Hello,

We build small indexing and dosing heads for packaging lines and sell them through dealers. We need a brushless servo motor with a resolver for the next range, about 1,000 a year. Dealers fit it to new heads and replace it in the field.

The motor must give 1.5 N m continuously at 4,000 rpm and 4.87 N m for a second while accelerating. It will be bolted to an aluminium plate of 250 x 250 x 6 mm, in air up to 40 °C. The heads index and reverse, so we want no backlash and smooth slow running. Some drive a belt, which pulls with 60 N across the shaft's tip. The axes are horizontal and need no holding brake.

Our amplifier runs from 230 V mains. It excites the resolver with 4 V at 5 kHz and has a 24 V trip input for motor temperature. Power and feedback cables must unplug at the motor, and nobody should be able to swap them.

Two machine patterns exist, and one motor must fit both. Each has a pad 85 mm square, which the flange must not overhang, and a 60 mm register bore. One has four M5 or M6 bolts on a 98.4 mm circle. The other has four M5 screws on a 75 mm circle, coming through from the machine side. Our couplings clamp on a plain 8 mm shaft and need 20 mm of it.

Behind the mounting face there is room for 180 mm. The motor should weigh no more than 3 kg, since fitters hold it in one hand while starting the bolts.

The lines are hosed down, so we need IP66 with the cables or caps on. A dealer's workshop must be able to reach the resolver and the connector wiring without drawing the magnets out of the motor.

Processes and suppliers are yours to choose.

Regards

---

**What the duty asks**

1. **Loads.** The output is 1.5 N m x 419 rad/s = 630 W. At the peak, the 8 mm shaft sees a torsional stress of 16 x 4,870 / (π x 8³) = 48 MPa. The belt adds 60 x 25.5 / 50.3 = 30 MPa of bending at the shoulder. The 0.8 mm root raises bending about 1.7 times and torsion 1.4 times, together √(51² + 3 x 67²) = 127 MPa. Hardenable 420 stainless bears about 200 MPa in fatigue, so it carries both, and resists the wash-down.

2. **Direct drive.** A 3:1 reducer would cut the motor's torque to 0.5 N m. It would also need 12,000 rpm, bring backlash and take length. The rotor therefore drives the shaft directly.

**Torque inside a 75 mm body**

3. **Stack.** The bore is 35 mm and the stack 50 mm long. Mean shear at the bore is 1.5 / (2 x 48 x 10⁻⁶ m³) = 16 kPa. A 40 mm stack would need 1.25 times the ampere-turns. Even the copper inside its slots would then lose 1.25² x 0.8 = 1.25 times as much heat, and heat is already the limit.

4. **Winding.** Six poles and 18 slots give one coil side per slot. Each phase has three coils of 56 turns, 168 in all. With 0.6 mWb a pole and the magnet offset below, 1,000 rpm gives 4.44 x 50 x 168 x 0.0006 x 0.966 x √3 = 37 V between lines. At 4,000 rpm that is about 150 V, inside the 230 V supply. Coils of 78 turns of 0.45 mm wire would take less current. At the peak, though, they would generate 193 V hot at 4,000 rpm and drop another 75 V, 268 V in all. The 56 turns are of 0.53 mm wire, which puts the same copper in the slots. The torque constant is 0.62 N m/A cold and about 0.57 hot. The motor needs 1.5 / 0.57 = 2.6 A continuously and 4.87 / 0.57 = 8.5 A at the peak; I specify 2.7 and 8.8 A.

5. **Smooth running.** Two rows of six magnets are offset by 10°, half a slot pitch, so their main cogging torques oppose. A skewed stack would do the same, but it would twist the slots, liners and wedges. Two milled hexagons on the C45 core set the magnet angles. A 0.3 mm glass band holds the magnets and leaves a 0.5 mm gap. Each magnet pulls outward with only 0.0085 x 419² x 0.0147 = 22 N at full speed.

6. **Torque into the shaft.** The core is pressed on a land only 12 mm long, with 0.025 mm interference, and bonded beyond it. The 8 kN grip acts at 7 mm radius and holds about 55 N m. A full-length press would need several times the force.

**A body that opens behind the magnets**

7. **Two extrusions with a plate between.** One long housing would bury the rear bearing seat and leave the resolver 45 mm down a bore, where it is hard to turn and clamp. I split the body at the bearing carrier. With the rear housing off, the resolver stands free and both bearings still hold the rotor. A casting would need draft in its grooves and machining on the same seats. Lengths are 10 + 73.5 + 5 + 70 + 3 = 161.5 mm.

8. **Aluminium throughout the body.** It conducts heat to the plate and saves weight. Flange and carrier hold about 98 cm³; in steel they would add about 0.5 kg, a sixth of the 3 kg limit.

9. **Holding the stack.** The stack is 0.1 mm larger than its 64 mm bore. Heating the housing by 130 K opens it by 23 x 10⁻⁶ x 64 x 130 = 0.19 mm, enough to drop the stack in. In service, 100 K takes back (23 - 12) x 10⁻⁶ x 64 x 100 = 0.07 mm of the grip. A 2 mm pin therefore stands in a keyway and can take the peak torque alone: 4.87 / 0.032 = 152 N, or 48 MPa in shear, where stainless pins bear some 300.

10. **Two machine patterns.** The flange is 85 mm square with a 60 mm pilot, four 6.5 mm holes on the 98.4 mm circle and four M5 threads on the 75 mm circle. Scalloped body corners leave 10.8 mm from each bolt's centre to the nearest wall.

**Bearings and water**

11. **Bearings.** A 6001 in the flange locates the shaft both ways. A 6000 in the carrier floats under a 40 N wave washer, so heat cannot jam the pair. The belt loads the front bearing with 60 x 111.5 / 72 = 93 N, against a rating of about 5 kN.

12. **Seals.** A fluoroelastomer lip seal runs on the 12 mm shaft. O-rings seal three spigots, and sunk gaskets, squeezed by a fifth, seal the cover and receptacles. Body screws lie outside these seals. The stator pin's hole is filled with sealing compound under the nameplate.

**Insulation, feedback and leads**

13. **Winding insulation.** The slots have polyester film liners and caps. End turns lie in three tiers with film between, and glass tape covers each coil where it leaves its slot. A thermal switch in the middle tier opens at 140 °C.

14. **Resolver.** A frameless size 15 unit is keyed to the shaft's tail. Three clamps hold its stator, and a nylon shield keeps the leads off the turning nut.

15. **Connectors.** Two size 10 bayonet receptacles have different keying, so neither plug enters the other shell. The power contacts are rated 7.5 A continuously and carry 2.7 A. The 8.8 A peak heats them (8.8 / 7.5)² = 1.4 times as much as their rated current, but only for a second. Their plated flanges sit on bare metal for earthing. Leads have slack loops, and none crosses to the rotor.

**Making 1,000 a year**

- Housings: 6063 extrusion, sawn, bored and drilled. About 74 m and 70 m a year justify the two profiles; bearing seats stay in other pieces.
- Flange and carrier: 6061 flat bar, turned from both sides, then milled. The cover is milled from plate.
- Laminations: 100,000 a year, stamped in a progressive die.
- Films and cover gasket: cut on steel-rule dies; the films are then formed. The narrow receptacle gaskets and the nameplate are laser cut.
- Shaft, core, balance plates, spacer and clamps: turned. The shaft is hardened under the seal and ground.
- Shield: injection moulded.
- Bought: magnets, bearings, seals, resolver, thermal switch, connectors and fasteners.

**Order of assembly**

1. Weld the stack, line the slots, draw in the coils with their wedges, then tape them, fit the barriers, star splice and thermal switch, lace, test and varnish.
2. Drop the stator into the housing at 150 °C, let it cool and press in its pin.
3. Press the core on the shaft, fit and band the magnets, balance, and add the rear bearing.
4. Fit the front bearing and rotor to the flange.
5. Feed the leads through the carrier and screw it on.
6. Guide the rotor in on a bar screwed to its tail, which keeps the magnets off the bore. Fit the flange screws and shaft seal.
7. Fit the resolver. Lock the rotor with direct current, turn the resolver to its null and clamp it. Add the shield.
8. Slide on the rear housing. Feed the power insert through its hole while the housing is still 10 mm off its seat, because the resolver bars the way later.
9. Fit receptacles and cover, test, then add nameplate and caps.

For service, unscrew the receptacles, release their inserts, and take off the cover and four tie screws. Draw the rear housing back 10 mm, pass the inserts down through their holes, and take the housing off. The magnets stay in place.

**Check against the brief**

- 1.5 N m continuous: to be tested. Copper loses 3 x 2.7² x 2.5 = 55 W cold, and I estimate 100 W in all when hot. The wire carries 12 A/mm², which is high. The estimated 130 °C winding is only 10 K below the switch. Before release, the heat path to the air must be worked out; a hotter winding would need a longer stack, which adds about 25 g per mm, so the 3 kg limit leaves about 12 mm for it.
- 4,000 rpm: to be tested. Hot, about 139 V generated plus 17 V resistive drop, with 26 V across the inductance estimated below, makes √(156² + 26²) = 158 V, inside even the 207 V of mains 10% low.
- 4.87 N m peak: to be tested, up to 4,000 rpm. There 8.8 A drops about 55 V in the hot winding, which makes 139 + 55 = 194 V. I estimate the inductance at 4.5 mH a phase: 2.5 in the slots, 1.5 across gap and magnets and 0.5 in the end turns. It takes 8.8 x 2π x 200 x 0.0045 x √3 = 86 V, a quarter period apart from the rest, so the motor needs √(194² + 86²) = 212 V of the supply's 230 V. On such low mains, though, the peak is missed at 4,000 rpm. The buyer must state the amplifier's lowest output; under 212 V, the coils need fewer turns and more current. The inductance is still to be measured; up to 6.4 mH would fit at 230 V. Before winding and power connector are released, the buyer must confirm that the amplifier gives 8.8 A for a second, and the connector's supplier that the contacts carry it.
- 60 N at the tip: met by shaft and bearings.
- No backlash: met, direct drive. Smooth slow running: to be tested.
- Shaft: met, 8 mm plain, with 23.5 mm ahead of the pilot. Without a key, the coupling must grip 4.87 N m by friction.
- Both mounting patterns, register and 85 mm pad: met, provided that the machine's M5 screws enter the flange by no more than 10 mm, since the housing lies partly behind their holes.
- Length: met, 161.5 of 180 mm. Mass: met on an estimate of 2.7 of 3 kg, to be weighed.
- Resolver supply and trip input: met by the specified units. The switch touches one phase directly, so uneven heating needs a test. At standstill another phase can take twice its running heat and this one half, so U and W need switches in series with it, unless the buyer confirms a lower current limit there.
- Cables unplug and cannot be swapped: met by keying; shell sizes must be confirmed with the supplier.
- IP66: to be tested, above all with the caps on, since they only push on. If they let water in, sealed bayonet caps must replace them.
- Workshop access: met, but a disturbed resolver must be set to its null again.

design.py (build123d, millimetres) builds the pieces and their assembly, and ends with product, the parts list, where each made piece names the folder of its shop programs. Its other words: bodies: what moves as one, the first standing still; joins: how the copies of a body hold; joints: a tree, each at 0 in the pose drawn; flexible: thin and springy; cables: drawn only; order: each copy with the way it comes from, and how far; show: about six seconds of the product at work; stands: false if it is held, hung or bolted down; mounted: what a wall, door or bench holds; in_place: wound, tied or threaded where it sits; carries: the load of its use; yearly: how many are made in a year; spec: the ratings, loads, sizes and flows of such a product; drives: what moves each axis; tools: tool points with their payload. Part 1 of 2:

FILE: design.py
"""Six-pole brushless servo motor with resolver: 85 mm flange, 1.5 N m continuous, 4.87 N m peak, IP66.

Round pieces are built about their own z, the motor's axis, which points to the rear; their y points up.
A name that ends in _AT is a distance behind the mounting face.
"""
import math

from build123d import *


# Threads and general allowances
PITCH = {2.5: 0.45, 3: 0.5, 5: 0.8, 8: 1.0}
CLEARANCE_HOLE = {2.5: 2.9, 3: 3.4}
LEAD_IN = 0.5  # chamfer on bores, spigots and shaft ends
EDGE_BREAK = 0.3
SPIGOT_PLAY = 0.04  # off the spigot's diameter
GLUE_PLAY = 0.04  # off the diameter of a bonded seat
PRESS = 0.025  # on the short land of the rotor's seat: 8 kN puts the core on, and it holds 55 N m
SHRINK_FIT = 0.1  # in a JS7 bore; it slackens as the housing warms, so a pin keeps the stack from turning

# Flange
FLANGE, FLANGE_T, FLANGE_R = 85, 10, 6
AXIS_Z = FLANGE / 2
BOLT_CIRCLE, BOLT_HOLE = 98.4, 6.5  # bolt circle of the NEMA 34 frame
PILOT_D, PILOT_H = 60, 2  # pilot of the IEC FT75 face
SCREW_CIRCLE, FACE_THREAD = 75, 5  # its four tapped holes; the screws of flange, carrier, housing and cover lie on this circle too
SCREW_SPREAD = 13.5  # degrees to each side of a diagonal
SIDE_SCREWS = [diagonal + way * SCREW_SPREAD for diagonal, way in ((45, -1), (135, 1), (225, -1), (315, 1))]
TOP_SCREWS = [90 - angle for angle in SIDE_SCREWS]
FLANGE_SCREW, FLANGE_SCREW_L, FLANGE_CBORE_D, FLANGE_CBORE_H = 2.5, 12, 4.8, 3.5

# Body: two extrusions with the bearing carrier between them
BODY, BODY_FLAT, SCALLOP_R, BODY_EDGE_R = 75, 48, 6, 0.5
GROOVE_W, GROOVE_R = 4, 0.4
SIDE_GROOVE_PITCH, SIDE_GROOVE_DEPTHS = 7.5, (4.5, 3, 2, 3, 4.5)
TOP_GROOVE_PITCH, TOP_GROOVE_DEPTHS = 8, (3.5, 2, 2, 3.5)  # the underside has the same
HOUSING_L, CARRIER_T, REAR_L, COVER_T = 73.5, 5, 70, 3
REAR_TOP = 36.7  # the milled face under the receptacles, from the axis
HOUSING_AT = FLANGE_T
CARRIER_AT = HOUSING_AT + HOUSING_L
REAR_AT = CARRIER_AT + CARRIER_T
REAR_END_AT = REAR_AT + REAR_L

# Registers, their seals and dowels
FRONT_BORE, STATOR_D, CHAMBER_D = 63, 64, 60
SPIGOT_L, REAR_SPIGOT_L = 7.5, 6.5  # the rear register ends short of the receptacle's blind holes
POCKET_D, FRONT_POCKET_AT, REAR_POCKET_AT = 59.5, 6.5, 93.5  # the rooms for the end turns, in flange and carrier
COVER_SEAT_D, COVER_PILOT_L = 66, 2
COVER_GASKET_D, COVER_GASKET_W, COVER_GASKET_T, COVER_GASKET_GAP = 65.6, 3, 1.5, 1.2  # as cut, and as squeezed
COVER_SEAT_L = COVER_PILOT_L + COVER_GASKET_GAP
RELIEF_W, RELIEF_H = 1.5, 0.3  # at the stator's shoulder
BORE_LEAD_L = 1  # the O-ring's lead-in is this long and LEAD_IN deep
FLANGE_ORING, CARRIER_ORING, ORING_FROM_FACE = (1, 1.4, 0.75), (1.5, 2, 1.15), 2  # cord, and the groove's width and depth
DOWEL_D, DOWEL_L, DOWEL_R, DOWEL_HOLE, DOWEL_HOLE_L, DOWEL_SEAT_L = 2, 10, 34.5, 2.2, 3.5, 7
BODY_SCREW, BODY_CBORE_D, BODY_CBORE_H = 3, 6, 3.2
CARRIER_SCREW_L, TIE_SCREW_L, COVER_SCREW_L = 10, 30, 8
TIE_GRIP = 17  # of the rear housing, under the tie screws' sunk heads
FRONT_THREAD_L, REAR_THREAD_L, COVER_THREAD_L = 7, 9.5, 6.5

# Stator
POLES, SLOTS = 6, 18
SLOT_PITCH = 360 / SLOTS
LAMINATIONS, LAMINATION_T = 100, 0.5
STACK_AT, STACK_L, STACK_PLAY = 25, LAMINATIONS * LAMINATION_T, 0.4  # it is stacked to length within half a sheet
STATOR_BORE, TOOTH_W, SLOT_MOUTH = 35, 3.2, 1.8
SLOT_TOP, SLOT_R, PUNCH_R = 18.5, 2.65, 0.25  # the top from the axis; the bottom is round
SLOT_CENTRE = (SLOT_R + TOOTH_W / 2) / math.sin(math.radians(SLOT_PITCH / 2))
WELD_NOTCHES, WELD_NOTCH_D, WELD_ANGLE = 3, 2.4, 30
STACK_KEYWAY_R = 30.8  # its floor, from the axis; it lies at the top, behind a tooth, and is as wide as the stator pin
STATOR_PIN_L, STATOR_PIN_AT = 6, STACK_AT + STACK_L / 2  # a dowel under the nameplate, which stands on the keyway's floor
FILM_T, LINER_CUFF, SLOT_PLAY = 0.25, 2, 0.11  # the play takes up the sheets' stagger, and fills with varnish
LINER_TOP, LINER_INSIDE = SLOT_TOP + SLOT_PLAY, SLOT_PLAY + FILM_T  # the liner runs up under the tooth tips
WEDGE_LAP, WEDGE_BEND_R = 2.5, 0.3  # the wedge is a cap, whose flanks lie this far down inside the liner
LINER_L = STACK_L + 2 * LINER_CUFF

# Winding: three coils of 56 turns a phase, in star; 168 turns on 0.6 mWb give 37.4 V at 1,000 rpm
# A coil's wires take 19 mm2 (turns x diameter squared); slot, knee and end turn each give them 24 mm2 or more.
# Film or tape lies between any two phases, and film, tape or 2 mm of air between the winding and earthed metal.
COIL_SPAN = 3 * SLOT_PITCH
END_TURN_R, TIER_T, KNEE_ARC = 18.5, (3.5, 3.25, 3), (19.5, 18, 19)  # from the inside: each tier's thickness, and the degrees that a bundle spreads to
KNEE_H, END_TURN_GAP, END_TURN_H = 6, 7, 16  # from the stack: a bundle has gathered into its tier; the end turn's underside; its top
END_TURN_SHOULDER_R, END_TURN_EDGE_R = 5, 0.8
TAPE_T, TAPE_LAP = 0.2, 1.5  # round each knee, and over the liner's cuff
BARRIER_H, BARRIER_SEAM = END_TURN_H + END_TURN_GAP - 2 * KNEE_H, 8  # it stands 1 proud of the end turns each way; degrees
PHASES = {"U": (2, 30), "V": (1, 70), "W": (0, 110)}  # tier from the inside, and the middle of the first coil
CROSSOVER_T, LEAD_ANGLE, CROSSOVER_OVER = 1.2, 90, 4
STAR_ANGLE, WRAP_ANGLE = 250, 210  # the seams of the barriers, between two coils of V; that of the wrap, between two of U
END_TURN_AT = STACK_AT + STACK_L + END_TURN_H
LACING_W, LACING_ANGLES, LACING_FROM = 1.5, (110, 230, 350), 3  # it passes between two knees, this far from the stack
SPLICE_ARC, SPLICE_H = 6, 5
SWITCH_ARC, SWITCH_H, SWITCH_UP = 32, 6, 13.5  # its top from the stack
SWITCH_ANGLE = PHASES["V"][1] + (COIL_SPAN + KNEE_ARC[1] + SWITCH_ARC) / 2  # in the middle tier: against a coil of V, between U and W

# Rotor
CORE_AF, CORE_BORE, CORE_HUB_D, PRESS_L = 26, 14, 20, 12
MAGNET_D, MAGNET_W, MAGNET_L, MAGNET_GLUE, MAGNET_ROWS = 33.4, 14.8, 24.8, 0.05, 2  # each row has 0.2 of end play
ROW_L, MAGNET_SKEW = STACK_L / MAGNET_ROWS, SLOT_PITCH / MAGNET_ROWS
BAND_T, BALANCE_T = 0.3, 2
CORE_AT, CORE_L = STACK_AT - BALANCE_T, STACK_L + 2 * BALANCE_T

# Bearings, seal and circlips
FRONT_BEARING, FRONT_BEARING_AT = (12, 28, 8, 17.1), 10  # ISO 15 size 6001: bore, outside, width, inner ring
REAR_BEARING, REAR_BEARING_AT = (10, 26, 8, 15.1), 82  # ISO 15 size 6000
BEARING_FIT = 0.004  # k5 on the shaft
SEAL_OD, SEAL_W, SEAL_AT, SEAL_LAND_D = 25, 7, 1, 22  # DIN 3760 seal
BOSS_D, FRONT_BOSS_AT = 33, 21.5  # round either bearing
BORE_CLIP_T, BORE_CLIP_GROOVE, BORE_CLIP_SLOT = 1.2, 29.4, 1.3  # DIN 472
BORE_CLIP_LUG, BORE_CLIP_B, BORE_CLIP_HOLE, BORE_CLIP_GAP = 4.8, 2.9, 2, 5.4
SHAFT_CLIP_T, SHAFT_CLIP_GROOVE, SHAFT_CLIP_SLOT = 1, 11.5, 1.1  # DIN 471
SHAFT_CLIP_LUG, SHAFT_CLIP_B, SHAFT_CLIP_HOLE, SHAFT_CLIP_WIDE, SHAFT_CLIP_GAP = 3.3, 1.8, 1.7, 3.4, 3.3
WAVE_OD, WAVE_ID, WAVE_T, WAVE_H = 25.6, 21.4, 0.3, 1.4  # the stock washer for a 6000; 3.2 high when free: it presses with 40 N
BORE_CLIP_AT = FRONT_BEARING_AT + FRONT_BEARING[2]
WAVE_AT = REAR_BEARING_AT + REAR_BEARING[2]

# Bearing carrier
REAR_BOSS_AT, HUB_D, HUB_L = 80.5, 59, 4.5  # the hub stands clear in the rear housing's chamber, which stays as extruded
CARRIER_FLOOR_AT = WAVE_AT + WAVE_H
CARRIER_BACK_AT = REAR_AT + REAR_SPIGOT_L + HUB_L
CARRIER_SPIGOT_L = CARRIER_AT - STACK_AT - STACK_L - STACK_PLAY  # it backs the stack
CARRIER_HOLE = 21
LEAD_HOLE_R, LEAD_HOLE_D, SENSOR_HOLE_D, SENSOR_HOLE_ANGLE = 24, 9, 4, 120
SLEEVE_WALL, SLEEVE_L, SLEEVE_AT = 0.5, 7.5, REAR_POCKET_AT - 0.5
SWITCH_SLEEVE_D, SWITCH_SLEEVE_L, SWITCH_SLEEVE_AT = 3, 15, STACK_AT + STACK_L + SWITCH_UP  # unbroken from the switch to behind the carrier
EARTH_R, EARTH_ANGLE, EARTH_SCREW_L = 24.5, 215, 6

# Resolver and what holds it
RESOLVER_D, RESOLVER_L = 37, 18  # frameless, size 15
RESOLVER_BORE, RESOLVER_ROTOR_D, RESOLVER_GAP = 9.5, 19.6, 0.3
RESOLVER_LAND, RESOLVER_GROOVE_D, RESOLVER_GROOVE_W = 4, 33.5, 3
CLAMP_NIP = 0.2  # the land (within 0.1) stands this far out of its seat (within 0.02), so that the clamps always bear on it
RESOLVER_AT = CARRIER_BACK_AT + CLAMP_NIP - RESOLVER_LAND
RESOLVER_PIN_R, RESOLVER_PIN_D, RESOLVER_PIN_H, RESOLVER_PIN_PITCH = 15.2, 1, 2, 12
RESOLVER_PINS = [LEAD_ANGLE + RESOLVER_PIN_PITCH * (k - 2.5) for k in range(6)]
RESOLVER_END_AT = RESOLVER_AT + RESOLVER_L
NOTCH_W, NOTCH_H, NOTCH_R = 3, 2, 14.5  # three, in its end: for the key that turns it to its null, and then for the shield's lugs
CATCH_DOWN, CATCH_W, CATCH_H = 8, 2, 0.6  # the groove for the shield's hooks, from its end
KEY_W, KEY_H, KEY_L, KEY_AT, KEY_SUNK, KEY_OVER = 2, 2, 8, 105, 1.2, 1  # DIN 6885 A; the depths of the keyways in shaft and hub
SPACER_D, SPACER_BORE, SPACER_L = 13.5, 10.1, RESOLVER_AT - WAVE_AT
CLAMP_R, CLAMP_ANGLES, CLAMP_SCREW, CLAMP_SCREW_L = 22.5, (30, 150, 270), 2.5, 8
CLAMP_D, CLAMP_T = 11, 2
SHIELD_D, SHIELD_WALL, SHIELD_DOME_D, SHIELD_DOME_H, SHIELD_DRAFT = 38, 1.5, 21.6, 14.5, 5  # a driver of 7 passes it to the clamp screws
SHIELD_GAP_R, SHIELD_GAP_ARC = 13.4, 80  # open to the rim, round the resolver's terminals
SHIELD_LUG, SHIELD_LUG_R = (2.4, 2.8, 1.5), 16.4
FINGER_L, FINGER_T, FINGER_W, FINGER_PLAY, FINGER_DRAFT = 11, 1.1, 6, 0.3, 1  # two fingers; thickness, width and play at the root
BARB, BARB_RETURN, BARB_LEAD = 0.4, 30, 20  # how deep it catches; the degrees of its ramps
LOBE_W, HOOK_WINDOW_R = 10, 16.4  # the window over each barb lets the mould draw straight
LEAD_TIE_UP = 11  # on the shield's dome

# Shaft
SHAFT_D, SHAFT_OUT, SHAFT_ROOT_R = 8, 25.5, 0.8
CENTRE_D, CENTRE_ANGLE = 2.8, 60
SEAL_NOSE_D, NOSE_L = 10.6, 1.5
COLLAR_D = 17
TAIL_PLAY, TAIL_THREAD, TAIL_RELIEF_D, TAIL_RELIEF_L = 0.02, 8, 6.5, 2
TAIL_AT, TAIL_THREAD_AT, SHAFT_END_AT = WAVE_AT + 1, RESOLVER_END_AT - 1, 127
TAIL_AF, TAIL_FLAT_L = 6, 3.5  # a spanner holds the shaft here while the nut is tightened
NUT_AF, NUT_H, NUT_COLLAR = 13, 6.8, (12.2, 10.4, 2.4)  # ISO 10511
SHAFT_LOAD = 60  # N, across the tip

# Receptacles: box mounting; flange and mating face after MIL-DTL-38999 series II, shell size 10
POWER_AT, FEEDBACK_AT = 107, 142.5
SOCKET_FLANGE, SOCKET_FLANGE_T, SOCKET_FLANGE_R, SOCKET_PITCH, SOCKET_HOLE = 23.8, 2.3, 2.7, 18.3, 3
GASKET_D, GASKET_W, GASKET_T = 20.4, 2, 1
GASKET_SEAT_D, GASKET_GAP = 21, 0.8  # the gasket is sunk, so that the flange is earthed on the housing's bare metal
SHELL_D, SHELL_BORE, SHELL_H, SHELL_DEPTH = 15, 12.4, 8.2, 7  # under the cap
BAYONET_D, BAYONET_OVER, BAYONET_DOWN = 2, 17, 4
KEYWAY_H, MASTER_KEYWAY_W, MINOR_KEYWAY_W, MINOR_KEYWAYS = 0.5, 2.4, 1.2, (35, 90, 270, 325)
POWER_KEYING, FEEDBACK_KEYING = 180, 166  # the master keyway in positions N and A: neither plug enters the other's shell
BARREL_D, BARREL_L, PANEL_HOLE, CRIMP_L, CONTACT_L = 14.3, 3.7, 15, 2.5, 4.5
INSERT_NOSE_D, INSERT_NOSE_L, INSERT_KEY_W = 11.4, 1, 1.6
POWER_PITCH, POWER_PIN_D = 4.6, 1
FEEDBACK_RINGS, FEEDBACK_PIN_D = ((10, 3.7), (3, 1.3)), 0.76  # count and radius
SOCKET_SCREW, SOCKET_SCREW_L, SOCKET_THREAD_L = 2.5, 6, 4.5
SOCKET_Z, SHELL_TOP = AXIS_Z + REAR_TOP, SOCKET_FLANGE_T + SHELL_H
CAP_H, CAP_TOP_D, CAP_FOOT_D, CAP_RIM_D, CAP_RIM_H, CAP_TOP_T, CAP_EDGE_R = 9.4, 20.8, 22.8, 24, 1, 1.2, 0.8
CAP_DIMPLE_D, CAP_DIMPLE_H, CAP_GRIP, CAP_GRIP_L, CAP_RISE = 7, 0.3, 0.1, 2.5, 4.3

# Nameplate
PLATE_L, PLATE_W, PLATE_T, PLATE_R = 71, 34, 0.5, 1
PLATE_AT, PLATE_Y = 46, 7  # it lies off the centre line, with its pins in two lands
PLATE_PINS, PLATE_HOLE = (66, 30), 1.6
PIN_D, PIN_L, PIN_HEAD_D, PIN_HEAD_H, PIN_HOLE_L = 1.4, 3, 2.4, 0.8, 3.2

# Earth terminal
LUG_D, LUG_HOLE, LUG_T, LUG_NECK, LUG_BARREL_D, LUG_BARREL_L = 5.7, 3.2, 0.75, 4.2, 3.3, 4.8
LOCK_WASHER_D, LOCK_WASHER_BORE, LOCK_WASHER_T = 6.2, 3.1, 0.8

# Leads
POWER_LEAD_D, SIGNAL_LEAD_D = 1.4, 0.8  # PTFE wire of 0.5 mm2 (11 A) and 0.14 mm2
SWITCH_LEADS = (128, 134)  # where they lie on the shield's dome, beside the resolver's

# Screw heads: diameter, height, hexagon socket
CAP_HEAD = {2.5: (4.5, 2.5, 2), 3: (5.5, 3, 2.5)}  # ISO 4762
BUTTON_HEAD = {2.5: (4.7, 1.4, 1.5)}  # ISO 7380
SUNK_HEAD = {3: (6.72, 1.86, 2)}  # ISO 10642
COUNTERSINK_D = 6.8

UP = (Align.CENTER, Align.CENTER, Align.MIN)
DOWN = (Align.CENTER, Align.CENTER, Align.MAX)


def polar(radius, angle, z=0):
    return radius * math.cos(math.radians(angle)), radius * math.sin(math.radians(angle)), z


def screw_points(angles, z=0):
    return [polar(SCREW_CIRCLE / 2, angle, z) for angle in angles]


def rims(builder, diameter, *heights):
    """The round edges of that diameter about the z axis, at those heights."""
    return [e for e in builder.edges().filter_by(GeomType.CIRCLE)
            if abs(2 * e.radius - diameter) < 1e-3 and math.hypot(e.arc_center.X, e.arc_center.Y) < 1e-3
            and any(abs(e.arc_center.Z - z) < 1e-3 for z in heights)]


def bore(diameter, z0, z1):
    with Locations((0, 0, z0)):
        Cylinder(diameter / 2, z1 - z0, align=UP, mode=Mode.SUBTRACT)


def boss(diameter, z0, z1):
    with Locations((0, 0, z0)):
        Cylinder(diameter / 2, z1 - z0, align=UP)


def tapped_hole(size, depth):
    """A blind thread, drilled three pitches deeper."""
    Hole(size / 2, depth)
    Hole((size - PITCH[size]) / 2, depth + 3 * PITCH[size])


def band(r0, r1, z0, z1, corner=0, turn=0):
    """The section of a ring, in the half plane at that angle."""
    with BuildSketch(Plane.XZ.rotated((0, 0, turn))) as section:
        with Locations(((r0 + r1) / 2, (z0 + z1) / 2)):
            RectangleRounded(r1 - r0, z1 - z0, corner) if corner else Rectangle(r1 - r0, z1 - z0)
    return section.sketch


def oring_groove(register, z, size):
    _, width, depth = size
    revolve(band(register / 2 - depth, register / 2, z - width / 2, z + width / 2), Axis.Z, mode=Mode.SUBTRACT)


def oring_lead_in(register, z, way):
    """The cone at a bore's mouth; way is 1 where the mouth looks along +z."""
    wide, narrow = register / 2 + LEAD_IN, register / 2
    with Locations((0, 0, z - way * BORE_LEAD_L / 2)):
        Cone(*(narrow, wide)[::way], BORE_LEAD_L, mode=Mode.SUBTRACT)


def body_outline(top=BODY / 2):
    """The body's section: a square with a scallop at each corner, which clears the mounting bolts."""
    with BuildSketch() as outline:
        with Locations((0, top)):
            Rectangle(BODY, BODY / 2 + top, align=(Align.CENTER, Align.MAX))
        with GridLocations(BODY, BODY, 2, 2):
            RectangleRounded(BODY - BODY_FLAT, BODY - BODY_FLAT, SCALLOP_R, mode=Mode.SUBTRACT)
        fillet([v for v in outline.vertices() if max(abs(v.X), abs(v.Y)) > top - 1e-3], BODY_EDGE_R)
    return outline.sketch


def finned_outline(grooved_top):
    """The extruded section, with its cooling grooves."""
    faces = [(0, SIDE_GROOVE_PITCH, SIDE_GROOVE_DEPTHS), (180, SIDE_GROOVE_PITCH, SIDE_GROOVE_DEPTHS),
             (270, TOP_GROOVE_PITCH, TOP_GROOVE_DEPTHS)] + [(90, TOP_GROOVE_PITCH, TOP_GROOVE_DEPTHS)] * grooved_top
    with BuildSketch() as outline:
        add(body_outline())
        for angle, pitch, depths in faces:
            for k, depth in enumerate(depths):
                with Locations(Rot(0, 0, angle) * Pos(BODY / 2, pitch * (k - (len(depths) - 1) / 2))):
                    Rectangle(2 * depth, GROOVE_W, mode=Mode.SUBTRACT)
        fillet([v for v in outline.vertices() if min(abs(v.X), abs(v.Y)) < BODY_FLAT / 2 - 2 * BODY_EDGE_R], GROOVE_R)
    return outline.sketch


def make_flange():
    """z = 0 is the mounting face."""
    spigot_d, spigot_end = FRONT_BORE - SPIGOT_PLAY, FLANGE_T + SPIGOT_L
    with BuildPart() as flange:
        with BuildSketch():
            RectangleRounded(FLANGE, FLANGE, FLANGE_R)
        extrude(amount=FLANGE_T)
        chamfer(flange.edges().filter_by(Plane.XY), EDGE_BREAK)
        boss(PILOT_D, -PILOT_H, 0)
        boss(spigot_d, FLANGE_T, spigot_end)
        oring_groove(FRONT_BORE, FLANGE_T + ORING_FROM_FACE, FLANGE_ORING)
        bore(POCKET_D, FRONT_POCKET_AT, spigot_end)  # room for the end turns
        boss(BOSS_D, FRONT_POCKET_AT, FRONT_BOSS_AT)
        bore(SEAL_OD, -PILOT_H, SEAL_AT + SEAL_W)
        bore(SEAL_LAND_D, 0, FRONT_BEARING_AT)
        bore(FRONT_BEARING[1], FRONT_BEARING_AT, FRONT_BOSS_AT)
        bore(BORE_CLIP_GROOVE, BORE_CLIP_AT, BORE_CLIP_AT + BORE_CLIP_SLOT)
        chamfer(rims(flange, PILOT_D, -PILOT_H) + rims(flange, SEAL_OD, -PILOT_H) + rims(flange, POCKET_D, spigot_end), EDGE_BREAK)
        chamfer(rims(flange, spigot_d, spigot_end) + rims(flange, BOSS_D, FRONT_BOSS_AT)
                + rims(flange, FRONT_BEARING[1], FRONT_BOSS_AT), LEAD_IN)
        with PolarLocations(BOLT_CIRCLE / 2, 4, start_angle=45):
            Hole(BOLT_HOLE / 2)
        with PolarLocations(SCREW_CIRCLE / 2, 4, start_angle=45):
            Hole(FACE_THREAD / 2)
        with Locations(*screw_points(SIDE_SCREWS + TOP_SCREWS)):
            Hole(FLANGE_CBORE_D / 2, FLANGE_CBORE_H)
            Hole(CLEARANCE_HOLE[FLANGE_SCREW] / 2)
        with Locations((0, -DOWEL_R, FLANGE_T)):
            Hole(DOWEL_D / 2, DOWEL_SEAT_L + 1)
    return flange.part


def make_stator_housing():
    """z = 0 is the end that meets the flange."""
    with BuildPart() as housing:
        extrude(finned_outline(grooved_top=True), amount=HOUSING_L)
        bore(FRONT_BORE, 0, HOUSING_L)
        bore(STATOR_D, STACK_AT - HOUSING_AT, HOUSING_L)  # the stack stops on this shoulder
        bore(STATOR_D + 2 * RELIEF_H, STACK_AT - HOUSING_AT, STACK_AT - HOUSING_AT + RELIEF_W)
        oring_lead_in(FRONT_BORE, 0, -1)
        oring_lead_in(STATOR_D, HOUSING_L, 1)
        with Locations(*screw_points(SIDE_SCREWS + TOP_SCREWS)):
            tapped_hole(FLANGE_SCREW, FRONT_THREAD_L)
        with Locations(*screw_points(SIDE_SCREWS + TOP_SCREWS, HOUSING_L)):
            tapped_hole(BODY_SCREW, REAR_THREAD_L)
        with Locations((0, -DOWEL_R, 0), (0, -DOWEL_R, HOUSING_L)):
            Hole(DOWEL_HOLE / 2, DOWEL_HOLE_L)
        with Locations(Location((PLATE_Y, BODY / 2, PLATE_AT - HOUSING_AT), (-90, 0, 0))):
            with GridLocations(PLATE_PINS[1], PLATE_PINS[0], 2, 2):
                Hole(PIN_D / 2, PIN_HOLE_L)
        with Locations(Location((0, BODY / 2, STATOR_PIN_AT - HOUSING_AT), (-90, 0, 0))):
            CounterSinkHole(DOWEL_D / 2, DOWEL_D / 2 + EDGE_BREAK, BODY / 2, counter_sink_angle=90)
    return housing.part


def make_bearing_carrier():
    """Its rim is the cross rib. z = 0 is the face that meets the stator housing."""
    spigot_d, nose = STATOR_D - SPIGOT_PLAY, REAR_BOSS_AT - CARRIER_AT
    floor, pocket, back = (at - CARRIER_AT for at in (CARRIER_FLOOR_AT, REAR_POCKET_AT, CARRIER_BACK_AT))
    with BuildPart() as carrier:
        extrude(body_outline(), amount=CARRIER_T)
        boss(spigot_d, -CARRIER_SPIGOT_L, back - HUB_L)
        boss(HUB_D, back - HUB_L, back)
        oring_groove(STATOR_D, -ORING_FROM_FACE, CARRIER_ORING)
        oring_groove(STATOR_D, CARRIER_T + ORING_FROM_FACE, CARRIER_ORING)
        bore(POCKET_D, -CARRIER_SPIGOT_L, pocket)  # room for the end turns
        boss(BOSS_D, nose, pocket)
        bore(REAR_BEARING[1], nose, floor)
        bore(CARRIER_HOLE, floor, back)
        bore(RESOLVER_D, RESOLVER_AT - CARRIER_AT, back)
        chamfer(rims(carrier, spigot_d, -CARRIER_SPIGOT_L, back - HUB_L) + rims(carrier, POCKET_D, -CARRIER_SPIGOT_L)
                + rims(carrier, REAR_BEARING[1], nose), LEAD_IN)
        chamfer(rims(carrier, RESOLVER_D, back) + rims(carrier, HUB_D, back), EDGE_BREAK)
        with Locations(*screw_points(SIDE_SCREWS, CARRIER_T)):
            Hole(BODY_CBORE_D / 2, BODY_CBORE_H)
        with Locations(*screw_points(SIDE_SCREWS + TOP_SCREWS)):
            Hole(CLEARANCE_HOLE[BODY_SCREW] / 2)
        with Locations((0, -DOWEL_R)):
            Hole(DOWEL_D / 2)
        for angle, diameter in ((LEAD_ANGLE, LEAD_HOLE_D), (SENSOR_HOLE_ANGLE, SENSOR_HOLE_D)):
            with Locations(polar(LEAD_HOLE_R, angle, back)):
                CounterSinkHole(diameter / 2, diameter / 2 + EDGE_BREAK, counter_sink_angle=90)
        with Locations(*[polar(CLAMP_R, angle) for angle in CLAMP_ANGLES]):
            Hole(CLAMP_SCREW / 2)
        with Locations(polar(EARTH_R, EARTH_ANGLE)):
            Hole(BODY_SCREW / 2)
    return carrier.part


def make_rear_housing():
    """z = 0 is the end that meets the bearing carrier."""
    with BuildPart() as housing:
        extrude(finned_outline(grooved_top=False), amount=REAR_L)
        split(bisect_by=Plane.ZX.offset(REAR_TOP), keep=Keep.BOTTOM)
        bore(CHAMBER_D, 0, REAR_L)
        bore(STATOR_D, 0, REAR_SPIGOT_L + LEAD_IN)
        bore(COVER_SEAT_D, REAR_L - COVER_SEAT_L, REAR_L)
        oring_lead_in(STATOR_D, 0, -1)
        chamfer(rims(housing, COVER_SEAT_D, REAR_L), EDGE_BREAK)
        with Locations(*screw_points(TOP_SCREWS, REAR_L)):
            Hole(BODY_CBORE_D / 2, REAR_L - TIE_GRIP)
            Hole(CLEARANCE_HOLE[BODY_SCREW] / 2)
        with Locations(*screw_points(SIDE_SCREWS, REAR_L)):
            tapped_hole(BODY_SCREW, COVER_THREAD_L)
        with Locations((0, -DOWEL_R)):
            Hole(DOWEL_HOLE / 2, DOWEL_HOLE_L)
        with Locations(*[Location((0, REAR_TOP, at - REAR_AT), (-90, 0, 0)) for at in (POWER_AT, FEEDBACK_AT)]):
            Hole(GASKET_SEAT_D / 2, GASKET_GAP)
            Hole(PANEL_HOLE / 2, REAR_TOP)
            with GridLocations(SOCKET_PITCH, SOCKET_PITCH, 2, 2):
                tapped_hole(SOCKET_SCREW, SOCKET_THREAD_L)
    return housing.part


def make_rear_cover():
    """z = 0 seats on the housing, metal to metal; the pilot squeezes the gasket, inside all screw holes."""
    pilot_d = COVER_SEAT_D - 2 * SPIGOT_PLAY
    with BuildPart() as cover:
        extrude(body_outline(REAR_TOP), amount=COVER_T)
        chamfer(cover.edges().group_by(Axis.Z)[-1], EDGE_BREAK)
        boss(pilot_d, -COVER_PILOT_L, 0)
        chamfer(rims(cover, pilot_d, -COVER_PILOT_L), EDGE_BREAK)
        with Locations(*screw_points(SIDE_SCREWS, COVER_T)):
            CounterSinkHole(CLEARANCE_HOLE[BODY_SCREW] / 2, COUNTERSINK_D / 2, counter_sink_angle=90)
    return cover.part


def make_cover_gasket():
    with BuildPart() as gasket:
        Cylinder(COVER_GASKET_D / 2, COVER_GASKET_T, align=UP)
        Hole(COVER_GASKET_D / 2 - COVER_GASKET_W)
    return gasket.part


def gasket_outline():
    with BuildSketch() as outline:
        Circle(GASKET_D / 2)
        Circle(GASKET_D / 2 - GASKET_W, mode=Mode.SUBTRACT)
    return outline.sketch


def make_receptacle_gasket():
    with BuildPart() as gasket:
        extrude(gasket_outline(), amount=GASKET_T)
    return gasket.part


def nameplate_outline():
    with BuildSketch() as outline:
        RectangleRounded(PLATE_L, PLATE_W, PLATE_R)
        with GridLocations(PLATE_PINS[0], PLATE_PINS[1] / 2, 2, 3):  # the middle pair is spare
            Circle(PLATE_HOLE / 2, mode=Mode.SUBTRACT)
    return outline.sketch


def make_nameplate():
    with BuildPart() as plate:
        extrude(nameplate_outline(), amount=PLATE_T)
    return plate.part


def slot_half_width(x, inset=0):
    """Half the slot at x from the axis, between teeth with parallel sides."""
    half = math.radians(SLOT_PITCH / 2)
    return x * math.tan(half) - (TOOTH_W / 2 + inset) / math.cos(half)


def slot_room(top, inset=0, corner=0):
    """The slot on +x, from top outward, less a lining of that thickness."""
    meet = SLOT_CENTRE + polar(SLOT_R - inset, 90 + SLOT_PITCH / 2)[0]
    corners = [(x, side * slot_half_width(x, inset)) for x, side in ((meet, 1), (top, 1), (top, -1), (meet, -1))]
    with BuildSketch() as room:
        with BuildLine():
            Polyline(*corners)
            ThreePointArc(corners[-1], (SLOT_CENTRE + SLOT_R - inset, 0), corners[0])
        make_face()
        if corner:
            fillet(room.vertices().group_by(Axis.X)[0], corner)
    return room.sketch


def make_lamination():
    with BuildSketch() as slot:
        add(slot_room(SLOT_TOP, corner=PUNCH_R))
        with Locations((SLOT_TOP, 0)):
            Rectangle(2 * SLOT_MOUTH, SLOT_MOUTH)
    with BuildPart() as lamination:
        with BuildSketch():
            Circle((STATOR_D + SHRINK_FIT) / 2)
            Circle(STATOR_BORE / 2, mode=Mode.SUBTRACT)
            with PolarLocations(0, SLOTS):
                add(slot.sketch, mode=Mode.SUBTRACT)
            with PolarLocations(STATOR_D / 2, WELD_NOTCHES, start_angle=WELD_ANGLE):  # the stack is welded along these
                Circle(WELD_NOTCH_D / 2, mode=Mode.SUBTRACT)
            with Locations((0, STACK_KEYWAY_R)):
                RectangleRounded(DOWEL_D, DOWEL_D, PUNCH_R, align=(Align.CENTER, Align.MIN), mode=Mode.SUBTRACT)
        extrude(amount=LAMINATION_T)
    return lamination.part


def make_slot_liner():
    with BuildPart() as liner:
        with BuildSketch():
            add(slot_room(LINER_TOP, SLOT_PLAY))
            add(slot_room(SLOT_TOP, LINER_INSIDE), mode=Mode.SUBTRACT)
        extrude(amount=LINER_L)
    return liner.part


def slot_bundle():
    """What liner and wedge leave of the slot."""
    with BuildSketch() as bundle:
        add(slot_room(LINER_TOP + FILM_T, LINER_INSIDE + FILM_T, WEDGE_BEND_R))
        add(slot_room(LINER_TOP + WEDGE_LAP, LINER_INSIDE))
    return bundle.sketch


def make_slot_wedge():
    with BuildPart() as wedge:
        with BuildSketch():
            add(slot_room(LINER_TOP, LINER_INSIDE, WEDGE_BEND_R + FILM_T))
            add(slot_bundle(), mode=Mode.SUBTRACT)
        extrude(amount=LINER_L)
    return wedge.part


def tier_radius(tier):
    """The inner radius of a tier of end turns."""
    return END_TURN_R + sum(TIER_T[:tier]) + tier * FILM_T


def tier_radii(tier):
    return tier_radius(tier), tier_radius(tier) + TIER_T[tier]


def crossover_radius(tier):
    """Where a phase's wire runs from coil to coil: in its tier, and as near to the leads' hole as may be."""
    r0, r1 = tier_radii(tier)
    return min(max(LEAD_HOLE_R, r0 + END_TURN_EDGE_R), r1 - END_TURN_EDGE_R)


def knee_top(tier, skin=0):
    """A bundle's section where it has gathered into its tier, with a skin of that thickness."""
    r0, r1 = tier_radius(tier) - skin, tier_radii(tier)[1] + skin
    half = KNEE_ARC[tier] / 2 + math.degrees(skin / r0)
    with BuildSketch() as section:
        with BuildLine():
            Line(polar(r1, half), polar(r0, half))
            ThreePointArc(polar(r0, half), (r0, 0), polar(r0, -half))
            Line(polar(r0, -half), polar(r1, -half))
            ThreePointArc(polar(r1, -half), (r1, 0), polar(r1, half))
        make_face()
    return section.sketch


def knee(tier):
    """z = 0 is the stack's end. The bundle leaves the slot on +x, and flattens into its tier."""
    with BuildPart() as bundle:
        loft([Pos(0, 0, LINER_CUFF) * slot_room(LINER_TOP + FILM_T, LINER_INSIDE), Pos(0, 0, KNEE_H) * knee_top(tier)], ruled=True)
    return bundle.part


def knee_tape(phase):
    """z = 0 is the stack's end. It wraps a bundle from the liner's cuff to the barriers, where the other phases cross over it."""
    tier, cuff = PHASES[phase][0], slot_room(LINER_TOP - TAPE_T, SLOT_PLAY - TAPE_T)
    with BuildPart() as tape:
        loft([Pos(0, 0, LINER_CUFF) * cuff, Pos(0, 0, KNEE_H) * knee_top(tier, TAPE_T)], ruled=True)
        add(knee(tier), mode=Mode.SUBTRACT)
        with BuildSketch(Plane.XY.offset(LINER_CUFF - TAPE_LAP)):
            add(cuff)
            add(slot_room(LINER_TOP, SLOT_PLAY), mode=Mode.SUBTRACT)
        extrude(amount=TAPE_LAP)
    return tape.part


def make_knee_tape_u():
    return knee_tape("U")


def make_knee_tape_v():
    return knee_tape("V")


def make_knee_tape_w():
    return knee_tape("W")


def winding(phase):
    """z = 0 is the stack's front. One phase, drawn as solid bundles of its enamelled wire"""
    tier, first = PHASES[phase]
    (r0, r1), arc = tier_radii(tier), KNEE_ARC[tier]
    middle, reach, legs = STACK_L / 2, (COIL_SPAN + arc) / 2, [Rot(0, 0, side * COIL_SPAN / 2) for side in (-1, 1)]
    with BuildPart() as end_turn:
        revolve(band(r0, r1, END_TURN_GAP, END_TURN_H, END_TURN_EDGE_R, -reach), Axis.Z, 2 * reach)
        with BuildSketch(Plane.YZ):  # the bundle turns down into its slots
            with Locations((0, END_TURN_H + 0.01)):
                RectangleRounded(2 * polar(r1, reach)[1] + 0.02, 2 * END_TURN_H, END_TURN_SHOULDER_R, align=(Align.CENTER, Align.MAX))
        extrude(amount=STATOR_D, mode=Mode.INTERSECT)
        for side in (-1, 1):
            revolve(band(r0, r1, KNEE_H, END_TURN_GAP + END_TURN_EDGE_R, turn=(side * COIL_SPAN - arc) / 2), Axis.Z, arc)
        with Locations(*legs):
            add(knee(tier))
    with BuildPart() as coil:
        with BuildSketch(Plane.XY.offset(middle)):
            with Locations(*legs):
                add(slot_bundle())
        extrude(amount=LINER_L / 2, both=True)
        with Locations(Pos(0, 0, STACK_L), Rot(180, 0, 0)):
            add(end_turn.part)
    with BuildPart() as coils:
        with PolarLocations(0, POLES // 2, start_angle=first):
            add(coil.part)
        top, r, last = STACK_L + END_TURN_H, crossover_radius(tier), first + 2 * COIL_SPAN
        crossover = band(r - CROSSOVER_T / 2, r + CROSSOVER_T / 2, top - CROSSOVER_T, top, turn=last)
        revolve(crossover, Axis.Z, (LEAD_ANGLE - last) % 360 + CROSSOVER_OVER)  # the wire runs on, coil by coil, to the lead
    return coils.part


def make_winding_u():
    return winding("U")


def make_winding_v():
    return winding("V")


def make_winding_w():
    return winding("W")


def barrier(tier):
    """A strip of film, rolled to lie under that tier. Its seam is at -x."""
    with BuildPart() as ring:
        section = band(tier_radius(tier) - FILM_T, tier_radius(tier), 0, BARRIER_H, turn=BARRIER_SEAM / 2 - 180)
        revolve(section, Axis.Z, 360 - BARRIER_SEAM)
    return ring.part


def make_inner_barrier():
    return barrier(1)


def make_outer_barrier():
    return barrier(2)


def make_end_turn_wrap():
    """Between the outer tier and the earthed wall of its pocket."""
    return barrier(3)


def make_lacing():
    """z = 0 is the stack's end. One tie on +x, round the three tiers and their films."""
    wide, high = tier_radius(3) - END_TURN_R, KNEE_H + BARRIER_H - LACING_FROM
    with BuildPart() as tie:
        with BuildSketch(Plane.XZ):
            with Locations((END_TURN_R + wide / 2, LACING_FROM + high / 2)):
                RectangleRounded(wide + 2 * FILM_T, high + 2 * FILM_T, FILM_T)
                Rectangle(wide, high, mode=Mode.SUBTRACT)
        extrude(amount=LACING_W / 2, both=True)
    return tie.part


def make_star_splice():
    """z = 0 is the stack's end. It lies in the barriers' seams, between U and W, and straddles the wire of V."""
    top, r = KNEE_H + BARRIER_H, crossover_radius(1)
    with BuildPart() as splice:
        revolve(band(tier_radii(0)[1], tier_radius(2), top - SPLICE_H, top, turn=-SPLICE_ARC / 2), Axis.Z, SPLICE_ARC)
        revolve(band(r - CROSSOVER_T / 2, r + CROSSOVER_T / 2, top - SPLICE_H, END_TURN_H), Axis.Z, mode=Mode.SUBTRACT)
    return splice.part


def make_thermal_switch():
    """z = 0 is the stack's end. Drawn with its sleeves, and curved to its tier"""
    with BuildPart() as switch:
        revolve(band(*tier_radii(1), SWITCH_UP - SWITCH_H, SWITCH_UP, EDGE_BREAK, -SWITCH_ARC / 2), Axis.Z, SWITCH_ARC)
    return switch.part


def make_shaft():
    """z = 0 is the shoulder, in the plane of the mounting face."""
    front_d, rear_d = FRONT_BEARING[0] + BEARING_FIT, REAR_BEARING[0] + BEARING_FIT
    seat_d, tail_d = CORE_BORE - GLUE_PLAY, RESOLVER_BORE - TAIL_PLAY
    relief = TAIL_THREAD_AT - TAIL_RELIEF_L
    centre_l = CENTRE_D / 2 / math.tan(math.radians(CENTRE_ANGLE / 2))
    with BuildPart() as shaft:
        boss(SHAFT_D, -SHAFT_OUT, 0)
        Cone(SEAL_NOSE_D / 2, front_d / 2, NOSE_L, align=UP)  # leads the seal's lip on
        boss(front_d, NOSE_L, BORE_CLIP_AT)
        boss(COLLAR_D, BORE_CLIP_AT, CORE_AT)
        boss(CORE_BORE + PRESS, CORE_AT, CORE_AT + PRESS_L)
        boss(seat_d, CORE_AT + PRESS_L, REAR_BEARING_AT)  # guides the core on to its land, and is bonded to it
        boss(rear_d, REAR_BEARING_AT, TAIL_AT)
        with Locations((0, 0, TAIL_AT)):
            Cone(rear_d / 2, tail_d / 2, NOSE_L, align=UP)  # leads the bearing on
        boss(tail_d, TAIL_AT, relief)
        boss(TAIL_RELIEF_D, relief, TAIL_THREAD_AT)
        boss(TAIL_THREAD, TAIL_THREAD_AT, SHAFT_END_AT)
        revolve(band(SHAFT_CLIP_GROOVE / 2, COLLAR_D, FRONT_BEARING_AT - SHAFT_CLIP_SLOT, FRONT_BEARING_AT), Axis.Z, mode=Mode.SUBTRACT)
        fillet(rims(shaft, SHAFT_D, 0), SHAFT_ROOT_R)
        chamfer(rims(shaft, SHAFT_D, -SHAFT_OUT) + rims(shaft, seat_d, REAR_BEARING_AT), LEAD_IN)
        chamfer(rims(shaft, tail_d, relief), EDGE_BREAK)
        chamfer(rims(shaft, TAIL_THREAD, SHAFT_END_AT), 0.7 * PITCH[TAIL_THREAD])
        with Locations(Pos(0, 0, -SHAFT_OUT), Location((0, 0, SHAFT_END_AT), (180, 0, 0))):
            Cone(CENTRE_D / 2, 0, centre_l, align=UP, mode=Mode.SUBTRACT)
        with BuildSketch(Plane.ZX.offset(tail_d / 2 - KEY_SUNK)):
            with Locations((KEY_AT, 0)):
                SlotOverall(KEY_L, KEY_W)
        extrude(amount=KEY_H, mode=Mode.SUBTRACT)
        with Locations(*[(0, side * (TAIL_AF + TAIL_THREAD) / 2, SHAFT_END_AT) for side in (-1, 1)]):
            Box(TAIL_THREAD, TAIL_THREAD, TAIL_FLAT_L, align=DOWN, mode=Mode.SUBTRACT)
    return shaft.part


def sleeve(outside, inside, length):
    """A turned ring with its edges broken."""
    with BuildPart() as ring:
        Cylinder(outside / 2, length, align=UP)
        Hole(inside / 2)
        chamfer(ring.edges().filter_by(GeomType.CIRCLE), EDGE_BREAK)
    return ring.part


def core_outline(row):
    """Each magnet of that row has a flat, which sets its angle."""
    with BuildSketch() as outline:
        RegularPolygon(CORE_AF / 2, POLES, major_radius=False, rotation=180 / POLES + row * MAGNET_SKEW)
    return outline.sketch


def make_rotor_core():
    """z = 0 stops on the shaft's collar. A hub at each end carries a balance plate."""
    hub_d = CORE_HUB_D - GLUE_PLAY
    with BuildPart() as core:
        boss(hub_d, 0, CORE_L)
        for row in range(MAGNET_ROWS):
            extrude(Pos(0, 0, BALANCE_T + row * ROW_L) * core_outline(row), amount=ROW_L)
        bore(CORE_BORE, 0, CORE_L)
        chamfer(rims(core, hub_d, 0, CORE_L) + rims(core, CORE_BORE, 0, CORE_L), EDGE_BREAK)
    return core.part


def make_balance_plate():
    """Drawn without the holes that each rotor gets on the balancing machine"""
    return sleeve(MAGNET_D, CORE_HUB_D, BALANCE_T)


def make_resolver_spacer():
    return sleeve(SPACER_D, SPACER_BORE, SPACER_L)


def make_magnet():
    """A loaf on +x: flat below, round above."""
    with BuildPart() as magnet:
        with BuildSketch():
            Circle(MAGNET_D / 2)
            with Locations((CORE_AF / 2 + MAGNET_GLUE, 0)):
                Rectangle(MAGNET_D, MAGNET_W, align=(Align.MIN, Align.CENTER), mode=Mode.INTERSECT)
        extrude(amount=MAGNET_L)
    return magnet.part


def make_rotor_band():
    """It runs on over the balance plates."""
    with BuildPart() as wrap:
        Cylinder(MAGNET_D / 2 + BAND_T, CORE_L, align=UP)
        Hole(MAGNET_D / 2)
    return wrap.part


def make_resolver_key():
    """z = 0 lies on the keyway's floor; it is long along x."""
    with BuildPart() as key:
        with BuildSketch():
            SlotOverall(KEY_L, KEY_W)
        extrude(amount=KEY_H)
        chamfer(key.edges().filter_by(Plane.XY), KEY_W / 10)
    return key.part


def make_resolver_stator():
    catch = RESOLVER_L - CATCH_DOWN
    with BuildPart() as stator:
        Cylinder(RESOLVER_D / 2 - SPIGOT_PLAY / 2, RESOLVER_L, align=UP)
        Hole(RESOLVER_ROTOR_D / 2 + RESOLVER_GAP)
        chamfer(rims(stator, RESOLVER_D - SPIGOT_PLAY, 0, RESOLVER_L), LEAD_IN)
        revolve(band(RESOLVER_GROOVE_D / 2, RESOLVER_D, RESOLVER_LAND, RESOLVER_LAND + RESOLVER_GROOVE_W), Axis.Z, mode=Mode.SUBTRACT)
        revolve(band(RESOLVER_D / 2 - CATCH_H, RESOLVER_D, catch - CATCH_W, catch), Axis.Z, mode=Mode.SUBTRACT)
        with Locations(*[Rot(0, 0, angle) * Pos(NOTCH_R, 0, RESOLVER_L) for angle in CLAMP_ANGLES]):
            Box(RESOLVER_D, NOTCH_W, NOTCH_H, align=(Align.MIN, Align.CENTER, Align.MAX), mode=Mode.SUBTRACT)
        with Locations(*[polar(RESOLVER_PIN_R, angle, RESOLVER_L) for angle in RESOLVER_PINS]):
            Cylinder(RESOLVER_PIN_D / 2, RESOLVER_PIN_H, align=UP)
    return stator.part


def make_resolver_rotor():
    with BuildPart() as rotor:
        add(sleeve(RESOLVER_ROTOR_D, RESOLVER_BORE, RESOLVER_L))
        Box(KEY_W + TAIL_PLAY, RESOLVER_BORE / 2 + KEY_OVER, RESOLVER_L, align=(Align.CENTER, Align.MIN, Align.MIN), mode=Mode.SUBTRACT)
    return rotor.part


def make_resolver_clamp():
    """One edge bears on the resolver's land; the screw tips the far edge down on to the carrier, by 0.5 to 1.9 degrees."""
    with BuildPart() as clamp:
        boss(CLAMP_D, 0, CLAMP_T)
        Hole(CLEARANCE_HOLE[CLAMP_SCREW] / 2)
    return clamp.part


def slope(length, angle):
    return length * math.tan(math.radians(angle))


def shield_cone(diameter, z0, z1):
    with Locations((0, 0, z0)):
        Cone(diameter / 2, diameter / 2 - slope(z1 - z0, SHIELD_DRAFT), z1 - z0, align=UP)


def dome_radius(z):
    return SHIELD_DOME_D / 2 + SHIELD_WALL - slope(z, SHIELD_DRAFT)


def shield_room():
    """What the shield covers: the nut that turns."""
    with BuildPart() as room:
        shield_cone(SHIELD_DOME_D, 0, SHIELD_DOME_H)
        fillet(room.edges().group_by(Axis.Z)[-1], LEAD_IN)
    return room.part


def finger_face():
    """The inner face of the finger on +x, from the plate's top to the barb's crest. Its ramp touches the edge of the resolver's groove."""
    edge = (RESOLVER_D - SPIGOT_PLAY) / 2
    foot = edge + FINGER_PLAY - slope(CATCH_DOWN, FINGER_DRAFT)
    ramp = [(x, slope(x - edge, 90 - BARB_RETURN) - CATCH_DOWN) for x in (foot, edge - BARB)]
    return [(edge + FINGER_PLAY + slope(SHIELD_WALL, FINGER_DRAFT), SHIELD_WALL), *ramp]


def finger_wide(profile):
    """That profile, as wide as a finger, which narrows toward its tip; one on each side of the shield."""
    with BuildPart() as pair:
        with BuildSketch(Plane.XZ):
            Polygon(*profile, align=None)
        extrude(amount=FINGER_W, both=True)
        with BuildSketch(Plane.YZ):
            Polygon(*[(side * (FINGER_W / 2 + slope(z, 3 * FINGER_DRAFT)), z)
                      for side, z in ((1, -FINGER_L), (1, SHIELD_WALL), (-1, SHIELD_WALL), (-1, -FINGER_L))], align=None)
        extrude(amount=SHIELD_D, mode=Mode.INTERSECT)
        mirror(about=Plane.YZ)
    return pair.part


def hook_windows():
    """The room over the barbs, which two blades of the mould fill."""
    face = finger_face()
    return finger_wide([(HOOK_WINDOW_R, SHIELD_WALL), (HOOK_WINDOW_R + LEAD_IN, face[-1][1]), *face[::-1]])


def make_resolver_shield():
    """Keeps the leads off the nut. z = 0 lies on the resolver. It pushes on and pulls off by hand, with about 15 N."""
    top, foot, crest = finger_face()
    root = (RESOLVER_D - SPIGOT_PLAY) / 2 + FINGER_PLAY
    tip = crest[0] + slope(FINGER_L + crest[1], BARB_LEAD)
    with BuildPart() as shield:
        shield_cone(2 * dome_radius(0), 0, SHIELD_DOME_H + SHIELD_WALL)
        fillet(shield.edges().group_by(Axis.Z)[-1], SHIELD_WALL + LEAD_IN)
        with BuildSketch():
            Circle(SHIELD_D / 2)
            RectangleRounded(2 * (root + FINGER_T), LOBE_W, SHIELD_WALL)
        extrude(amount=SHIELD_WALL)
        fillet(rims(shield, 2 * dome_radius(SHIELD_WALL), SHIELD_WALL), LEAD_IN)
        add(shield_room(), mode=Mode.SUBTRACT)
        gap = band(SHIELD_GAP_R, SHIELD_D, 0, SHIELD_WALL, turn=LEAD_ANGLE - SHIELD_GAP_ARC / 2)
        revolve(gap, Axis.Z, SHIELD_GAP_ARC, mode=Mode.SUBTRACT)
        add(finger_wide([(HOOK_WINDOW_R + 1, 0), crest, (tip, -FINGER_L), (root + FINGER_T - slope(FINGER_L, FINGER_DRAFT), -FINGER_L), (root + FINGER_T, 0)]))
        add(hook_windows(), mode=Mode.SUBTRACT)
        with Locations(*[Rot(0, 0, angle) * Pos(SHIELD_LUG_R, 0) for angle in CLAMP_ANGLES]):
            Box(*SHIELD_LUG, align=DOWN)
    return shield.part

def make_lead_tie():
    """z = 0 lies on the resolver. One turn of tape round the shield's dome and the eight signal leads on it."""
    r, (first, last) = dome_radius(LEAD_TIE_UP), (RESOLVER_PINS[0] - CROSSOVER_OVER, SWITCH_LEADS[-1] + CROSSOVER_OVER)
    over = r + SIGNAL_LEAD_D + FILM_T
    leaves = math.degrees(math.acos(r / over))
    with BuildPart() as tie:
        with BuildSketch(Plane.XY.offset(LEAD_TIE_UP)) as loop:
            with BuildLine():
                ThreePointArc(polar(over, first), polar(over, LEAD_ANGLE), polar(over, last))
                Line(polar(over, last), polar(r, last + leaves))
                ThreePointArc(polar(r, last + leaves), polar(r, -LEAD_ANGLE), polar(r, first - leaves))
                Line(polar(r, first - leaves), polar(over, first))
            inside = make_face()
            offset(amount=FILM_T)
            add(inside, mode=Mode.SUBTRACT)
        extrude(amount=LACING_W)
    return tie.part


def receptacle(keying):
    """The shell; z = 0 is the flange's underside."""
    floor = SHELL_TOP - SHELL_DEPTH
    with BuildPart() as shell:
        with BuildSketch():
            RectangleRounded(SOCKET_FLANGE, SOCKET_FLANGE, SOCKET_FLANGE_R)
            with GridLocations(SOCKET_PITCH, SOCKET_PITCH, 2, 2):
                Circle(SOCKET_HOLE / 2, mode=Mode.SUBTRACT)
        extrude(amount=SOCKET_FLANGE_T)
        boss(SHELL_D, 0, SHELL_TOP)
        boss(BARREL_D, -BARREL_L, 0)
        with Locations((0, 0, SHELL_TOP - BAYONET_DOWN)):
            with PolarLocations(0, 3):
                Cylinder(BAYONET_D / 2, BAYONET_OVER / 2, rotation=(0, 90, 0), align=UP)
        bore(SHELL_BORE, floor, SHELL_TOP)
        for angle, width in [(keying, MASTER_KEYWAY_W), *[(minor, MINOR_KEYWAY_W) for minor in MINOR_KEYWAYS]]:
            with Locations(Rot(0, 0, angle) * Pos(SHELL_BORE / 2, 0, SHELL_TOP)):
                Box(2 * KEYWAY_H, width, SHELL_DEPTH, align=DOWN, mode=Mode.SUBTRACT)
        add(insert_body(keying), mode=Mode.SUBTRACT)
    return shell.part


def insert_body(keying):
    floor = SHELL_TOP - SHELL_DEPTH
    with BuildPart() as body:
        boss(SHELL_BORE, -BARREL_L, floor - INSERT_NOSE_L)
        boss(INSERT_NOSE_D, 0, floor)
        with Locations(Rot(0, 0, keying) * Pos(SHELL_BORE / 2, 0)):
            Box(2 * KEYWAY_H, INSERT_KEY_W, BARREL_L, align=DOWN)
    return body.part


def insert(keying, contacts, pin_d):
    """The keyed plug in which the leads end, on crimped pins. It passes the housing's hole, and clicks into its shell from below."""
    with BuildPart() as plug:
        add(insert_body(keying))
        with Locations(*[(x, y, SHELL_TOP - SHELL_DEPTH) for x, y in contacts]):
            Cylinder(pin_d / 2, CONTACT_L, align=UP)
        with Locations(*[(x, y, -BARREL_L) for x, y in contacts]):
            Cylinder(0.8 * pin_d, CRIMP_L, align=DOWN)
    return plug.part


def feedback_contacts():
    return [polar(radius, 90 - 360 * k / count)[:2] for count, radius in FEEDBACK_RINGS for k in range(count)]


def make_power_receptacle():
    return receptacle(POWER_KEYING)


def make_feedback_receptacle():
    return receptacle(FEEDBACK_KEYING)


def make_power_insert():
    return insert(POWER_KEYING, [(x * POWER_PITCH / 2, y * POWER_PITCH / 2) for x in (-1, 1) for y in (-1, 1)], POWER_PIN_D)


def make_feedback_insert():
    return insert(FEEDBACK_KEYING, feedback_contacts(), FEEDBACK_PIN_D)


def make_cap():
    """z = 0 lies on the shell's mouth."""
    foot = CAP_RISE - CAP_H
    with BuildPart() as cap:
        with Locations((0, 0, foot)):
            Cone(CAP_FOOT_D / 2, CAP_TOP_D / 2, CAP_H, align=UP)
        fillet(cap.edges().group_by(Axis.Z)[-1], CAP_EDGE_R)
        boss(CAP_RIM_D, foot, foot + CAP_RIM_H)
        bore(SHELL_D - CAP_GRIP, foot, 0)
        bore(BAYONET_OVER + 2 * EDGE_BREAK, foot, -CAP_GRIP_L)
        bore(SHELL_BORE, 0, CAP_RISE - CAP_TOP_T)
        bore(CAP_DIMPLE_D, CAP_RISE - CAP_DIMPLE_H, CAP_RISE)
    return cap.part


def ball_track(size, play=0, mode=Mode.ADD):
    inside, outside, width, _ = size
    with Locations((0, 0, width / 2)):
        Torus((inside + outside) / 4, 0.15 * (outside - inside) + play, mode=mode)


def bearing_inner(size):
    inside, _, width, ring = size
    with BuildPart() as inner:
        Cylinder(ring / 2, width, align=UP)
        Hole(inside / 2)
        fillet(rims(inner, inside, 0, width), EDGE_BREAK)
        ball_track(size, 0.02, Mode.SUBTRACT)
    return inner.part


def bearing_outer(size):
    """The outer ring with its balls, cage and recessed shields."""
    _, outside, width, ring = size
    with BuildPart() as outer:
        Cylinder(outside / 2, width, align=UP)
        Hole(ring / 2 + 0.05)
        fillet(rims(outer, outside, 0, width), EDGE_BREAK)
        for z in (0, width - EDGE_BREAK):
            bore(0.85 * outside, z, z + EDGE_BREAK)
        ball_track(size)
    return outer.part


def make_front_bearing_inner():
    return bearing_inner(FRONT_BEARING)


def make_front_bearing_outer():
    return bearing_outer(FRONT_BEARING)


def make_rear_bearing_inner():
    return bearing_inner(REAR_BEARING)


def make_rear_bearing_outer():
    return bearing_outer(REAR_BEARING)


def make_shaft_seal():
    """z = 0 is the outer side: the closed back, with a lip that points outward, so that water presses it on. Grease fills the room between the lips."""
    r, room = FRONT_BEARING[0] / 2, (SEAL_OD - FRONT_BEARING[0]) / 2
    case = [(0.93, 0), (1, 0.1), (1, 0.9), (0.93, 1), (0.76, 1), (0.72, 0.95), (0.72, 0.28)]
    lip = [(0.3, 0.28), (0.25, 0.42), (0.3, 0.56), (0.3, 0.76), (0.36, 0.8), (0.36, 0.88), (0.3, 0.95), (0.23, 0.95), (0, 0.72),
           (0.16, 0.3), (0, 0.14), (0.03, 0.08), (0.2, 0.14), (0.22, 0)]
    with BuildPart() as seal:
        with BuildSketch(Plane.XZ):
            with BuildLine():
                Polyline(*[(r + a * room, b * SEAL_W) for a, b in case], *[(r + a * SEAL_W, b * SEAL_W) for a, b in lip], close=True)
            make_face()
            with Locations((r + 0.34 * SEAL_W, 0.66 * SEAL_W)):
                Circle(0.07 * SEAL_W)  # garter spring
        revolve(axis=Axis.Z)
    return seal.part


def oring(register, cord):
    with BuildPart() as ring:
        Torus((register - cord) / 2, cord / 2)
    return ring.part


def make_flange_oring():
    return oring(FRONT_BORE, FLANGE_ORING[0])


def make_carrier_oring():
    return oring(STATOR_D, CARRIER_ORING[0])
